**Background**

Households with small kitchens need a spare seat that comes out for guests and otherwise stands behind a door or hangs on a wall. We want a folding wooden chair with a back for this use. It will be used indoors, in heated rooms where the air is dry in winter and damp in summer.

**Goals**

- One adult opens or folds it in a single movement, with no loose parts and no more than 30 N at the hand.
- It stays folded while it is carried.
- The seat is level, 380 to 480 mm above the floor and at least 300 mm square, to suit ordinary kitchen tables.
- No fixing shows or can be felt on the sitting surface.
- Folded, it is no more than 80 mm thick.
- It weighs no more than 4 kg.

**Constraints**

- Open, it stays within 450 mm wide, 550 mm deep and 800 mm high.
- It carries a 100 kg sitter anywhere on the seat without breaking, folding or tipping.
- With its feet held down, the back withstands a rearward push of 400 N.
- Its joints must not work loose or jam as the wood swells and shrinks with the seasons.
- Volume is 20,000 chairs a year, delivered assembled.
- The maker is a furniture factory with sawing, planing, moulding, turning, bending, CNC routing, pressing, sanding and finishing, and a small metal shop. Its suppliers offer the usual solid timbers, boards, bar stock, springs, fittings and fasteners.

The designer's answer:

**Folding flat within 80 mm**

The folded thickness settles the layout. A leg that carries an adult needs to be about 45 mm deep. Two such frames folded one behind the other, with a 16 mm seat, make 106 mm. So the frames must fold between each other, and I pay in width instead. From outside inward, each side has an upright that is front leg and back post in one, a seat rail, and an inner leg that runs to the rear foot. All are 22 mm thick with 1.7 mm gaps. A 330 mm seat then gives 330 + 2 × (1.7 + 22) = 377 mm overall, well inside 450.

The seat turns on the uprights at a rear pivot and on the inner legs at a front pivot, 170 mm apart. The legs cross the uprights below. If all three joints were plain pivots, they would make a rigid triangle, so one must slide. A slot in the seat rail would bring the front pivot to within 16 mm of the rear one when folded, and would cut across the seat's screws. I put the slot in the inner leg instead, running on a cross rod fixed in the uprights. Lifting the seat's front edge draws the legs up along the rod. Pushing it down lands the slots' upper ends on the rod, and a sitter's weight ahead of the rear pivot presses them harder together.

The rod's place sets the stance. The uprights lean 59.5° and the pivots are 389 mm above the floor. With the rod 100 mm down the upright from the rear pivot, the legs would lie at 36° and reach 368 mm behind that pivot, making the chair about 640 mm deep. At 200 mm, the rear feet would land right under the pivot, and a sitter who leaned back would soon tip over. At 150 mm, they would end 127 mm behind the pivot, and a 600 N sitter could tip the chair by pushing the back rail with about 150 N. At 140 mm, the legs stand at 51° and the rear feet end 162 mm behind the pivot. This takes 22 mm more leg and leaves 5 mm between the folded legs and the front stretcher.

The rod then travels from 156 to 310 mm from the front pivot. The slot is 167 mm long and 12.8 mm wide. Folding ends when the legs meet the seat's rear edge.

The seat is 320 mm deep and stops 4 mm behind the front toes. At 350 mm it would run 26 mm past them, and weight there would tip the chair forward. The rear feet stand closer together than the front ones, and a line from front to rear foot would leave the seat's rear corners 16 mm outside. So each rear foot has a 22 mm beech block glued to its outer side, which puts the corners 1 mm inside the line. Someone on a corner presses about 860 N on the block's outer edge. That pulls at the glue with less than 1 MPa, well within what a beech joint takes. Folded, the blocks clear the uprights by 3.4 mm.

**What the sitter does to the joints**

I size for 110 kg, 1,080 N, to leave a margin on the brief. A hard case is someone perched midway between the sides, 30 mm behind the front edge, 210 mm ahead of the rear pivot. The front pivots take 1,080 × 210/170 = 1,334 N, and the rear ones are lifted with 254 N. The front feet carry about 1,040 N. Moments on the uprights about the rod give the thrust in the seat: (1,040 × 152.4 − 254 × 71.1)/120.6 = 1,164 N. Each front pivot therefore carries √(667² + 582²) = 885 N, and each end of the rod 870 N.

Stub pins instead of a rod would each put 870 × 44.8 = 39 Nm into a shallow hole, taken at its middle. Over 16.8 mm of bearing that is 6 × 39,000/(12 × 16.8²) = 69 MPa, and pine crushes under a pin at about 20. A through rod balances the two sides against each other. With its supports taken at the middle of the holes, it bends by 870 × 44.8 = 39 Nm. That is 397 MPa in a 10 mm bar, against about 565 MPa yield for cold-drawn C45 of that size. But with everything over one rail, that end carries nearly 1,740 N and the rod bends by 1,740 × 44.8 × 305/350 = 68 Nm. A 10 mm bar would see 693 MPa and yield. The rod is therefore 12 mm, which sees 401 MPa against about 500 at its size. The rod enters each upright by 17.3 mm and is set in epoxy.

**Pine, and which way its grain runs**

The wood comes to about 6.1 litres. In beech at 0.7 kg a litre that is 4.3 kg before any steel. In pine it is about 3.0 kg. With the inner legs and their foot blocks in beech it is 3.3 kg, and the chair weighs 3.8 kg.

The inner leg is weakest at the slot, where 16.1 mm of wood is left on each side. With 1,080 N above the rear pivot, a rear foot carries 331 N. At the rod that gives 331 × 212 = 70 Nm, or 9.7 MPa. The two strips' own bending adds about 8.5 MPa, which makes 18. With everything over one rail, that leg sees nearly twice as much, 36 MPa. Ordinary structural pine is rated at 24 and beech at 40, so the inner legs are beech. For the back I take 450 N on the rail: 450 × sin 59.5° × 322/2 = 62 Nm in each upright at the rear pivot, 8.4 MPa. The same push puts 450 × 666/364/2 = 412 N on each rear foot, which by itself bends the inner leg to about 23 MPa. The sitter near the front edge bends each upright a little harder at the rod: 1,040/2 × 152 = 79 Nm, about 11 MPa. With 981 N over one rail, right at the front edge, it is 971 × 173 = 168 Nm, or 23 MPa, only just under pine's 24. The uprights therefore need pine graded to that strength, with no knots near the rod.

The seat's grain runs from rail to rail. It bends along its fibres that way, at 1,080 × 308/4 over 13,650 mm³ = 6.1 MPa. It also swells from front to back, so it does not close the 1.7 mm beside the uprights.

**Pivots that keep their drag**

Each pivot is a bought 7 × 45 confirmat screw. It passes through the turning bar and cuts 21.3 mm of thread in the seat rail, stopping 0.7 mm short of the far face. A drop of epoxy keeps the turning bar from unwinding it. The mean pressure in the rail is 885/(7 × 21.3) = 5.9 MPa. Tilt raises this at the mouth, and I estimate that the pivot holds about 1,390 N, still to be tested.

A plain washer would lose its grip once the wood shrank. I put a disc spring in each gap, squeezed from 1.1 to 0.7 mm, on a 1 mm washer. Its drag should keep the folded chair shut.

**Making it 20,000 times**

Uprights, inner legs and seat rails come from planed stock of one section, 45 × 22 mm, and are CNC routed. The inner legs and their foot blocks are beech, the rest pine. The rail's pivot pilots go right through, so one rail serves both sides. The back rail and front stretcher are one piece, 66 × 20 × 333.4 mm, cut from a moulded section. The rear stretcher is the same section at 238.6 mm. Each end has a 7 × 60 screw and a glued 8 × 40 dowel, 32 mm apart. The screw draws the joint shut, and the dowel stops the board from turning.

The seat is routed from an edge-glued panel. Five 4 × 40 screws a side come up through the rails and stop 3 mm under the top. The outer ones pass through 6.5 mm holes, so that the seat can move. The wood gets tinted wax before assembly, with the holes and the faces between foot blocks and legs left bare for glue. The rod is sawn, faced, chamfered and blackened.

**Order of assembly**

Each side is built flat: rail, washer, spring, inner leg and screw, then on the other face the foot block, glued and clamped to the leg, and the upright in the same way as the leg. The three boards are dowelled and screwed to one side, and the rod goes through that side's slot into its hole. The second side closes over dowels and rod and is screwed up. The seat slides in last from the front, so its screws fix the rails where the pivots have put them.

**Check against the brief**

- Seat: met; level at 430 mm, within 380 to 480, and 330 × 320 mm against 300 square, with nothing showing on top.
- Open size: met; 377 × 456 × 714 mm against 450 × 550 × 800.
- Folded thickness: met as drawn; about 71 mm against 80, and the latch must fit within that limit. The folded chair can stand against a wall, or hang by its back rail.
- Mass: missed once the changes named below are in. It is 3.8 kg as drawn, but thicker legs add about 0.2 kg, and the latch and stronger pivots about 0.1, which makes 4.1 kg. At least 0.1 kg has to be saved in the seat and the three boards, which weigh about 1.4 kg.
- Single movement, no loose parts: met as drawn; the latch named below must still be shown to release and catch within that movement.
- Folding force: to be tested; I estimate 18 N.
- Staying folded: to be tested; I estimate 1.6 Nm of drag or more against 0.9 Nm of seat weight.
- 100 kg anywhere on the seat: missed in part. Tipping is met: the seat lies inside the feet by 4 mm at the front and 1 mm at the rear corners, and the chair's own 37 N adds at least 6 mm. For a sitter midway between the sides, the sums hold from the front edge back to the rear pivot. With 981 N right at the front edge, each rod end and front pivot carries about 900 N, and the rod sees 238 MPa. With all of it over one rail there, that rod end and front pivot carry nearly twice as much: the rod sees about 415 MPa and holds, but the pivot passes its estimated 1,390 N. So does a rear pivot with 1,080 N above it, at √(1,080² + 1,164²) = 1,588 N. With the load at that rail's rear end and the chair latched open, the rear pivot would carry √(1,588² + 1,164²) = 1,969 N, and the inner leg would see 36 × 304/224 = 49 MPa, past beech's 40. All four pivots must be stronger and the inner legs thicker, about 28 mm, all sized for one side carrying everything, back to the seat's rear edge. The seat runs 80 mm behind the rear pivot, and the full load there starts the fold, by my estimate 40 mm behind it on a slippery floor and farther back on a rough one. Moving that pivot to the seat's rear edge would lengthen the slot to 390 mm from the front pivot, right into the rear stretcher, which begins at 365. So a latch must hold the slots' ends on the rod, sized for weight at the rear edge and a push on the back, and released by the hand that lifts the seat. The model below lacks the latch, the stronger pivots and the thicker legs, and all of them hold up its release.
- 400 N on the back: missed as drawn. The wood holds: under 450 N the uprights see 8.4 MPa of pine's 24, and the inner legs about 23 of beech's 40. But if the rear feet take the thrust, the push drives the rod down the slots with about 2 × 412 × sin 51° = 640 N and starts the fold, so the latch must hold that too. The joints are to be tested.
- Seasonal movement: provided for by grain, wide holes and springs; to be tested, above all at the front pivots, where beech works the springs harder than pine would, and thicker legs will do so more.
- Volume: the processes suit 20,000 a year; output is to be proved.

One weakness lies outside the brief's targets. I estimate that a 600 N sitter pushing the back rail with about 180 N tips the chair backward. With the rod 10 mm lower it would be about 150 N, which is low for a chair; the rear feet now land 35 mm farther back, which adds 600 × 35/666 = 32 N. Still flatter, longer rear legs would add more, but when folded they have only 5 mm left before they meet the front stretcher. Whether 180 N or so is enough, a tipping test must show.

design.py (build123d, millimetres) builds the pieces and their assembly, and ends with product, the parts list, where each made piece names the folder of its shop programs. Its other words: bodies: what moves as one, the first standing still; joins: how the copies of a body hold; joints: a tree, each at 0 in the pose drawn; holds_by: the pair that keeps a setting, or hand, or load; lifted: off the floor for this move; flexible: thin and springy; stops: copies that meet at the end of a range; loops: pins that close a linkage; order: each copy with the way it comes from, and how far; show: about six seconds of the product at work; along: threaded on before the wire is fixed; seat: steadied by a rider; carries: the load of its use; yearly: how many are made in a year; spec: the ratings, loads, sizes and flows of such a product.

FILE: design.py
"""Folding pine chair. The sitter faces -x; the rear seat pivot lies over the origin."""
from math import atan2, cos, degrees, hypot, radians, sin, tan

from build123d import *


LEFT, RIGHT = 1, -1  # a side piece lies along its x, with its outer face toward this sign of z

# Timber sections
BAR_W, BAR_T, EASE = 45, 22, 2  # uprights, inner legs and seat rails; radius of their edges
BOARD_W, BOARD_T, BOARD_R = 66, 20, 6  # back rail and stretchers

# Seat
SEAT_H, SEAT_D, SEAT_W, SEAT_T, SEAT_CORNER = 430, 320, 330, 16, 3  # the front edge stays behind the front toes
RAIL_L, RAIL_CLIP = 300, 10
RAIL_SHIFT = 15  # the rail's middle lies this far behind that of the pivots
PIVOT_SPAN = 170  # front to rear pivot
PIVOT_DROP = 25  # below the seat's underside

# Upright, measured along it from the rear pivot
LEAN = 59.5  # to the floor
UPRIGHT_L, UPRIGHT_TOP, TOP_CLIP = 825, 366, 3
BACK_AT, ROD_AT, FRONT_AT = 322, -140, -379

# Inner leg, measured along it from the front pivot
LEG_TOE, REAR_AT = 511, 398
BLOCK_AT = 430  # the foot block runs from here to the floor, clear of the stretcher's screw

# Hardware
ROD_D = 12
ROD_L, ROD_CHAMFER = 368, 0.5
SLOT_W = ROD_D + 0.8
KEY_AF, KEY_DEPTH = 4, 3  # sockets for an ISO 2936 hexagon key
SCREW_D, SCREW_HEAD, SCREW_PITCH = 7, 11, 3  # confirmat screws, in the frames and as pivots
FRAME_SCREW_L, PIVOT_SCREW_L = 60, 45  # a pivot's thread runs through the rail and ends just inside its pilot
WASHER_BORE, WASHER_D, WASHER_T = 7.4, 14, 1  # the disc spring turns on it
DISC_BORE, DISC_D, DISC_T = 8.2, 18, 0.5  # DIN 2093 disc spring, whose drag keeps the chair folded
DISC_FREE, DISC_FITTED = 1.1, 0.7  # its height; the pivot screw squeezes it to 250 N
DOWEL_D, DOWEL_L, DOWEL_OUT = 8, 40, 17  # glued
SEAT_SCREW_D, SEAT_SCREW_L, SEAT_SCREW_HEAD, SEAT_SCREW_HEAD_H = 4, 40, 10, 3

# Holes
SCREW_HOLE = 7.2  # close on the shank, so that both bars hold a pivot screw square
PILOT = 5
PILOT_DEPTH = 40  # in the boards' ends
ROD_HOLE = ROD_D + 0.2  # room for the epoxy
FIX = 16  # screw and dowel lie this far each side of a board's middle
BACK_SCREW, FRONT_SCREW, REAR_SCREW = BACK_AT + FIX, FRONT_AT - FIX, REAR_AT + FIX
BACK_DOWEL, FRONT_DOWEL, REAR_DOWEL = BACK_AT - FIX, FRONT_AT + FIX, REAR_AT - FIX
BLIND_DEPTH, DOWEL_DEPTH = 18, 24  # in the side pieces and in the boards' ends
BOARD_HOLES = (FIX, PILOT, PILOT_DEPTH), (-FIX, DOWEL_D, DOWEL_DEPTH)
SEAT_SCREW_PITCH = 55
CLOSE_HOLE, WIDE_HOLE = 5, 6.5  # for the seat screws; the wide outer two let the seat swell
SEAT_HOLES = {n * SEAT_SCREW_PITCH: WIDE_HOLE if abs(n) == 2 else CLOSE_HOLE for n in range(-2, 3)}
COUNTERBORE, COUNTERBORE_DEPTH = 12.5, 18
SEAT_PILOT, SEAT_PILOT_DEPTH = 2.6, 13

# Across the chair: middles of the side pieces, lengths of the boards
GAP = WASHER_T + DISC_FITTED  # between the bars at a pivot
RAIL_Y = (SEAT_W - BAR_T) / 2
UPRIGHT_Y = RAIL_Y + BAR_T + GAP
LEG_Y = RAIL_Y - BAR_T - GAP
OUTER_BOARD_L = 2 * UPRIGHT_Y - BAR_T
INNER_BOARD_L = 2 * LEG_Y - BAR_T

# The linkage, open
PIVOT_Z = SEAT_H - SEAT_T - PIVOT_DROP
ROD_X, ROD_Z = ROD_AT * cos(radians(LEAN)), PIVOT_Z + ROD_AT * sin(radians(LEAN))
LEG_LEAN = degrees(atan2(ROD_Z - PIVOT_Z, ROD_X + PIVOT_SPAN))
SLOT_FROM = hypot(ROD_Z - PIVOT_Z, ROD_X + PIVOT_SPAN) + (SLOT_W - ROD_D) / 2  # this end bears on the rod
SLOT_TO = PIVOT_SPAN - ROD_AT + (SLOT_W - ROD_D) / 2
SEAT_SHIFT = RAIL_SHIFT + (RAIL_L - SEAT_D) / 2  # flush with the rails at the rear

# The linkage, folded
PAST_FLAT = 0.57  # the inner legs meet the seat's rear edge
FOLD = LEG_LEAN - PAST_FLAT  # the turn of the front pivot
SEAT_TURN = 180 - LEAN + PAST_FLAT * (1 - PIVOT_SPAN / ROD_AT)  # the turn of the rear pivot


def foot(lean, toe):
    """Heel, toe and tip of a bar that leans from a pivot: a floor cut, and what is left of its square end."""
    floor, slope = -PIVOT_Z / sin(radians(lean)), tan(radians(lean))
    return [(floor + BAR_W / 2 / slope, -BAR_W / 2), (toe, (floor - toe) * slope), (toe, BAR_W / 2)]


UPRIGHT_FOOT = foot(LEAN, UPRIGHT_TOP - UPRIGHT_L)
LEG_FOOT = foot(LEG_LEAN, LEG_TOE)


def on_face(side, *xs):
    """Places on a bar's line of holes, on its face toward that sign of z."""
    return Locations(*[Plane((x, 0, side * BAR_T / 2), z_dir=(0, 0, side)) for x in xs])


def rims(part):
    """The edges round a flat piece's two faces."""
    levels = part.edges().group_by(Axis.Z)
    return levels[0] + levels[-1]


def make_upright(side):
    with BuildPart() as upright:
        with BuildSketch() as outline:
            Polygon(*UPRIGHT_FOOT[::-1], (UPRIGHT_TOP, -BAR_W / 2), (UPRIGHT_TOP, BAR_W / 2), align=None)
            chamfer(outline.vertices().group_by(Axis.X)[-1], TOP_CLIP)
        extrude(amount=BAR_T / 2, both=True)
        fillet(rims(upright), EASE)
        with on_face(side, BACK_SCREW, 0, FRONT_SCREW):
            CounterSinkHole(SCREW_HOLE / 2, SCREW_HEAD / 2, counter_sink_angle=90)
        with on_face(-side, BACK_DOWEL, FRONT_DOWEL):
            Hole(DOWEL_D / 2, BLIND_DEPTH)
        with on_face(-side, ROD_AT):
            Hole(ROD_HOLE / 2, BLIND_DEPTH)
    return upright.part


def make_left_upright():
    return make_upright(LEFT)


def make_right_upright():
    return make_upright(RIGHT)


def make_inner_leg(side):
    with BuildPart() as leg:
        with BuildSketch():
            with BuildLine():
                sides = Polyline((0, -BAR_W / 2), *LEG_FOOT, (0, BAR_W / 2))
                ThreePointArc(sides @ 1, (-BAR_W / 2, 0), sides @ 0)  # the round top turns under the seat
            make_face()
        extrude(amount=BAR_T / 2, both=True)
        fillet(rims(leg), EASE)
        with BuildSketch(), Locations(((SLOT_FROM + SLOT_TO) / 2, 0)):
            SlotCenterToCenter(SLOT_TO - SLOT_FROM, SLOT_W)
        extrude(amount=BAR_T / 2, both=True, mode=Mode.SUBTRACT)
        with on_face(side, REAR_SCREW):
            CounterSinkHole(SCREW_HOLE / 2, SCREW_HEAD / 2, counter_sink_angle=90)
        with on_face(-side, 0):
            CounterSinkHole(SCREW_HOLE / 2, SCREW_HEAD / 2, counter_sink_angle=90)
        with on_face(-side, REAR_DOWEL):
            Hole(DOWEL_D / 2, BLIND_DEPTH)
    return leg.part


def make_left_inner_leg():
    return make_inner_leg(LEFT)


def make_right_inner_leg():
    return make_inner_leg(RIGHT)


def make_foot_block():
    """Widens a rear foot outward, so that the seat's rear corners stay inside the feet; serves both sides."""
    with BuildPart() as block:
        with BuildSketch():
            Polygon((BLOCK_AT, -BAR_W / 2), *LEG_FOOT, (BLOCK_AT, BAR_W / 2), align=None)
        extrude(amount=BAR_T / 2, both=True)
        fillet(rims(block), EASE)
    return block.part


def make_seat_rail():
    with BuildPart() as rail:
        with BuildSketch() as outline:
            with Locations((RAIL_SHIFT, PIVOT_DROP - BAR_W / 2)):
                Rectangle(RAIL_L, BAR_W)
            chamfer(outline.vertices().group_by(Axis.Y)[0], RAIL_CLIP)
        extrude(amount=BAR_T / 2, both=True)
        fillet(rims(rail), EASE)
        with GridLocations(PIVOT_SPAN, 0, 2, 1):
            Hole(PILOT / 2)
        for x, d in SEAT_HOLES.items():
            with Locations(Plane((x, PIVOT_DROP - BAR_W, 0), z_dir=(0, -1, 0))):
                CounterBoreHole(d / 2, COUNTERBORE / 2, COUNTERBORE_DEPTH)
    return rail.part


def make_seat():
    # Cut from a stock panel of edge-glued strips, grain from rail to rail; drawn as one board
    with BuildPart() as seat:
        with BuildSketch(), Locations((SEAT_SHIFT, 0)):
            RectangleRounded(SEAT_D, SEAT_W, SEAT_CORNER)
        extrude(amount=SEAT_T)
        fillet(rims(seat), EASE)
        with Locations(Plane.YX), GridLocations(2 * RAIL_Y, SEAT_SCREW_PITCH, 2, len(SEAT_HOLES)):
            Hole(SEAT_PILOT / 2, SEAT_PILOT_DEPTH)
    return seat.part


def make_board(length):
    """A cross board along y, with a screw's pilot and a dowel's hole in each end."""
    with BuildPart() as board:
        with BuildSketch(Plane.XZ):
            RectangleRounded(BOARD_W, BOARD_T, BOARD_R)
        extrude(amount=length / 2, both=True)
        for end in -1, 1:
            for x, d, depth in BOARD_HOLES:
                with Locations(Plane((x, end * length / 2, 0), z_dir=(0, end, 0))):
                    Hole(d / 2, depth)
    return board.part


def make_outer_board():
    """Serves as the back rail and as the front stretcher."""
    return make_board(OUTER_BOARD_L)


def make_rear_stretcher():
    return make_board(INNER_BOARD_L)


def make_pin(d, length, edge):
    with BuildPart() as pin:
        Cylinder(d / 2, length)
        chamfer(pin.edges().filter_by(GeomType.CIRCLE), edge)
    return pin.part


def make_cross_rod():
    return make_pin(ROD_D, ROD_L, ROD_CHAMFER)


def make_dowel():
    return make_pin(DOWEL_D, DOWEL_L, 1)


def make_confirmat(length):
    r, head = SCREW_D / 2, SCREW_HEAD / 2
    with BuildPart() as screw:
        with BuildSketch(Plane.XZ):
            Polygon((0, 0), (0, -length), (r, -length), (r, r - head), (head, 0), align=None)
        revolve(axis=Axis.Z)
        chamfer(screw.edges().sort_by(Axis.Z)[0], r - PILOT / 2)
        with BuildSketch():
            RegularPolygon(KEY_AF / 2, 6, major_radius=False)
        extrude(amount=-KEY_DEPTH, mode=Mode.SUBTRACT)
    return screw.part


def make_frame_screw():
    return make_confirmat(FRAME_SCREW_L)


def make_pivot_screw():
    return make_confirmat(PIVOT_SCREW_L)


def make_seat_screw():
    r, head, h = SEAT_SCREW_D / 2, SEAT_SCREW_HEAD / 2, SEAT_SCREW_HEAD_H
    with BuildPart() as screw:
        with BuildSketch(Plane.XZ):
            Polygon((0, -SEAT_SCREW_L), (r, 2 * r - SEAT_SCREW_L), (r, 0), (head, 0), (head, h / 3), (1.5 * r, h), (0, h), align=None)
        revolve(axis=Axis.Z)
        with BuildSketch(Plane.XY.offset(h)):  # cross recess
            Rectangle(2 * r, 1)
            Rectangle(1, 2 * r)
        extrude(amount=-r, mode=Mode.SUBTRACT)
    return screw.part


def make_washer():
    with BuildPart() as washer:
        Cylinder(WASHER_D / 2, WASHER_T, align=(Align.CENTER, Align.CENTER, Align.MIN))
        Hole(WASHER_BORE / 2)
    return washer.part


def make_disc_spring():
    """At its free height: the outer rim lies on the wood at z = 0, the inner rim is drawn into the washer that it presses."""
    bore, rim = DISC_BORE / 2, DISC_D / 2
    with BuildPart() as spring:
        with BuildSketch(Plane.XZ):
            Polygon((bore, -DISC_FREE), (rim, -DISC_T), (rim, 0), (bore, DISC_T - DISC_FREE), align=None)
        revolve(axis=Axis.Z)
    return spring.part


def beside(frame, side, y, x=0):
    """A side piece's place: y from the middle of a frame."""
    return frame * Pos(x, -side * y, 0) * Rot(90, 0, 0)


def across(frame, side, y, x=0, head=1):
    """A fastener's place: y from the middle of a frame, its head outward (1) or inward (-1)."""
    return frame * Pos(x, -side * y, 0) * Rot(90 * side * head, 0, 0)


if __name__ == "__main__":
    outer = Pos(0, 0, PIVOT_Z) * Rot(0, -LEAN, 0)
    inner = Pos(-PIVOT_SPAN, 0, PIVOT_Z) * Rot(0, -LEG_LEAN, 0)
    rails = Pos(-PIVOT_SPAN / 2, 0, PIVOT_Z)
    sides = LEFT, RIGHT
    # Back rail, front stretcher, rear stretcher: frame, half length, screw, dowel
    boards = [(outer, OUTER_BOARD_L / 2, BACK_SCREW, BACK_DOWEL),
              (outer, OUTER_BOARD_L / 2, FRONT_SCREW, FRONT_DOWEL),
              (inner, INNER_BOARD_L / 2, REAR_SCREW, REAR_DOWEL)]
    screws = [across(frame, s, y + BAR_T, x) for frame, y, x, _ in boards for s in sides]
    dowels = [across(frame, s, y + DOWEL_OUT - DOWEL_L / 2, x) for frame, y, _, x in boards for s in sides]
    # The rear pivot screws enter from outside, the front ones from inside
    pivots = [across(outer, s, UPRIGHT_Y + BAR_T / 2) for s in sides] + [across(inner, s, LEG_Y - BAR_T / 2, head=-1) for s in sides]
    on_rails = [place * Pos(0, 0, -BAR_T - GAP) for place in pivots]
    seat_screws = [rails * Pos(x, -s * RAIL_Y, PIVOT_DROP - BAR_W + COUNTERBORE_DEPTH) * Rot(180, 0, 0) for s in sides for x in SEAT_HOLES]
    outer_board, frame_screw, dowel, seat_screw = make_outer_board(), make_frame_screw(), make_dowel(), make_seat_screw()
    seat_rail, pivot_screw, washer, disc_spring = make_seat_rail(), make_pivot_screw(), make_washer(), make_disc_spring()
    foot_block = make_foot_block()
    assembly = Compound(children=[
        beside(outer, LEFT, UPRIGHT_Y) * make_left_upright(),  # Left upright-1
        beside(outer, RIGHT, UPRIGHT_Y) * make_right_upright(),  # Right upright-1
        outer * Pos(BACK_AT, 0, 0) * outer_board,  # Outer board-1
        outer * Pos(FRONT_AT, 0, 0) * Rot(0, 180, 0) * outer_board,  # Outer board-2
        across(outer, LEFT, 0, ROD_AT) * make_cross_rod(),  # Cross rod-1
        beside(inner, LEFT, LEG_Y) * make_left_inner_leg(),  # Left inner leg-1
        beside(inner, RIGHT, LEG_Y) * make_right_inner_leg(),  # Right inner leg-1
        inner * Pos(REAR_AT, 0, 0) * make_rear_stretcher(),  # Rear stretcher-1
        beside(inner, LEFT, LEG_Y + BAR_T) * foot_block,  # Foot block-1
        beside(inner, RIGHT, LEG_Y + BAR_T) * foot_block,  # Foot block-2
        beside(rails, LEFT, RAIL_Y) * seat_rail,  # Seat rail-1
        beside(rails, RIGHT, RAIL_Y) * seat_rail,  # Seat rail-2
        rails * Pos(0, 0, PIVOT_DROP) * make_seat(),  # Seat-1
        *[place * frame_screw for place in screws],  # Frame screw
        *[place * dowel for place in dowels],  # Dowel
        *[place * pivot_screw for place in pivots],  # Pivot screw
        *[place * washer for place in on_rails],  # Washer
        *[place * Pos(0, 0, GAP) * disc_spring for place in on_rails],  # Disc spring
        *[place * seat_screw for place in seat_screws],  # Seat screw
    ])


def copies(name, *numbers):
    return [f"{name}-{n}" for n in numbers]


def wood_thread(d, pitch, top, length):
    return [{"male": True, "d": d, "pitch": -pitch, "from": [0, 0, top], "to": [0, 0, -length]}]


def confirmat(length):
    return {"bought": f"confirmat screw {SCREW_D} x {length}, countersunk, hexagon socket {KEY_AF}", "material": "steel", "finish": "blackened steel",
            "threads": wood_thread(SCREW_D, SCREW_PITCH, (SCREW_D - SCREW_HEAD) / 2, length)}


def put(names, way, travel=60):
    return {"put": names, "from": way, "travel": travel}


def pivot_steps(n, bar, way):
    """Washer, spring and bar are laid on the flat-lying rail; the screw is set to a light drag."""
    return [put([name], way) for name in (f"Washer-{n}", f"Disc spring-{n}", bar, f"Pivot screw-{n}")]


FROM_LEFT, FROM_RIGHT, FROM_BELOW, FROM_FRONT = [0, -1, 0], [0, 1, 0], [0, 0, -1], [-1, 0, 0]
WOODEN = ["Left upright", "Right upright", "Outer board", "Left inner leg", "Right inner leg", "Rear stretcher", "Foot block", "Seat rail", "Seat"]
BEECH = ["Left inner leg", "Right inner leg", "Foot block"]  # the rest is pine
UPRIGHTS, LEGS = ["Left upright-1", "Right upright-1"], ["Left inner leg-1", "Right inner leg-1"]
BOARDS = {"Outer board-1": UPRIGHTS, "Outer board-2": UPRIGHTS, "Rear stretcher-1": LEGS}
DOWELLED = [(board, bar) for board, bars in BOARDS.items() for bar in bars]
SEAT_SCREWS = copies("Seat screw", *range(1, 2 * len(SEAT_HOLES) + 1))

product = {
    "name": "Folding pine chair",
    "yearly": 20000,
    "pieces": {
        **{name: {"folder": name.lower().replace(" ", "_"), "material": "beech" if name in BEECH else "pine", "finish": "oak tinted wax"} for name in WOODEN},
        "Cross rod": {"folder": "cross_rod", "material": "steel C45", "finish": "blackened steel"},  # cold drawn, C45+C
        "Frame screw": confirmat(FRAME_SCREW_L),
        "Pivot screw": confirmat(PIVOT_SCREW_L),
        "Seat screw": {"bought": "washer-head wood screw 4 x 40, cross recess", "material": "steel", "finish": "zinc steel",
                       "threads": wood_thread(SEAT_SCREW_D, 1.8, 0, SEAT_SCREW_L)},
        "Washer": {"bought": "steel washer 7.4 x 14 x 1", "material": "steel", "finish": "zinc steel"},
        "Disc spring": {"bought": "disc spring DIN 2093 18 x 8.2 x 0.5", "material": "spring steel", "finish": "blackened steel", "flexible": True},
        "Dowel": {"bought": "fluted beech dowel 8 x 40", "material": "beech", "finish": "beech"},
    },
    "bodies": {
        "frame": [*UPRIGHTS, "Cross rod-1", *copies("Outer board", 1, 2),
                  *copies("Frame screw", 1, 2, 3, 4), *copies("Dowel", 1, 2, 3, 4), *copies("Disc spring", 1, 2)],
        "seat": ["Seat-1", *copies("Seat rail", 1, 2), *SEAT_SCREWS, *copies("Pivot screw", 1, 2, 3, 4), *copies("Washer", 1, 2, 3, 4)],
        "legs": [*LEGS, "Rear stretcher-1", *copies("Foot block", 1, 2), *copies("Frame screw", 5, 6), *copies("Dowel", 5, 6), *copies("Disc spring", 3, 4)],
    },
    # PVA on the dowels and foot blocks; epoxy on the rod's degreased ends, to tie the uprights, and a drop in each pivot's pilot, to lock the thread
    "joins": [*[[f"Dowel-{n}", wood, "glue"] for n, pair in enumerate(DOWELLED, 1) for wood in pair],
              *[[f"Foot block-{n}", leg, "glue"] for n, leg in enumerate(LEGS, 1)],
              *[["Cross rod-1", upright, "glue"] for upright in UPRIGHTS],
              *[[screw, f"Seat rail-{n}", "glue"] for n in (1, 2) for screw in copies("Pivot screw", n, n + 2)]],
    "joints": [
        {"name": "rear pivot", "type": "hinge", "on": "frame", "moves": "seat", "at": [0, 0, PIVOT_Z], "axis": [0, 1, 0],
         "range": [0, SEAT_TURN], "lifted": True, "holds_by": ["Disc spring-1", "Washer-1"]},
        {"name": "fold", "type": "hinge", "on": "seat", "moves": "legs", "at": [-PIVOT_SPAN, 0, PIVOT_Z], "axis": [0, 1, 0],
         "range": [FOLD, 0], "lifted": True, "holds_by": ["Disc spring-3", "Washer-3"]},
    ],
    "loops": [{"between": ["legs", "frame"], "type": "slot", "at": [ROD_X, 0, ROD_Z], "axis": [0, 1, 0],
               "along": [cos(radians(LEG_LEAN)), 0, sin(radians(LEG_LEAN))]}],
    "stops": [{"joint": "fold", "at": 0, "between": ["Left inner leg-1", "Cross rod-1"]},
              {"joint": "fold", "at": FOLD, "between": ["Seat-1", "Left inner leg-1"]}],
    "order": [
        {"put": ["Seat rail-2"]},
        *pivot_steps(4, "Right inner leg-1", FROM_LEFT), put(["Foot block-2"], FROM_RIGHT),
        *pivot_steps(2, "Right upright-1", FROM_RIGHT),
        put(copies("Dowel", 2, 4, 6), FROM_LEFT), put(list(BOARDS), FROM_LEFT), put(copies("Frame screw", 2, 4, 6), FROM_RIGHT, 80),
        put(["Cross rod-1"], FROM_LEFT, 80), put(copies("Dowel", 1, 3, 5), FROM_LEFT),
        {"group": "left side", "steps": [
            {"put": ["Seat rail-1"]},
            *pivot_steps(3, "Left inner leg-1", FROM_RIGHT), put(["Foot block-1"], FROM_LEFT),
            *pivot_steps(1, "Left upright-1", FROM_LEFT)]},
        put(["@left side"], FROM_LEFT, 80), put(copies("Frame screw", 1, 3, 5), FROM_LEFT, 80),
        # The seat goes on last, when the pivots have set the rails' places
        put(["Seat-1"], FROM_FRONT, 400), put(SEAT_SCREWS, FROM_BELOW),
    ],
    "show": [{"move": {"fold": FOLD}, "seconds": 3}, {"move": {"fold": 0}, "seconds": 3}],
    "carries": [{"on": ["Seat-1"], "newtons": 1080}],

    # The load on the back rail is a strength test, with the feet held down
    "spec": {"size": [456, 377, 714], "grams": 3800, "loads": [{"on": "Outer board-1", "newtons": 450, "way": [1, 0, 0]}]},
}
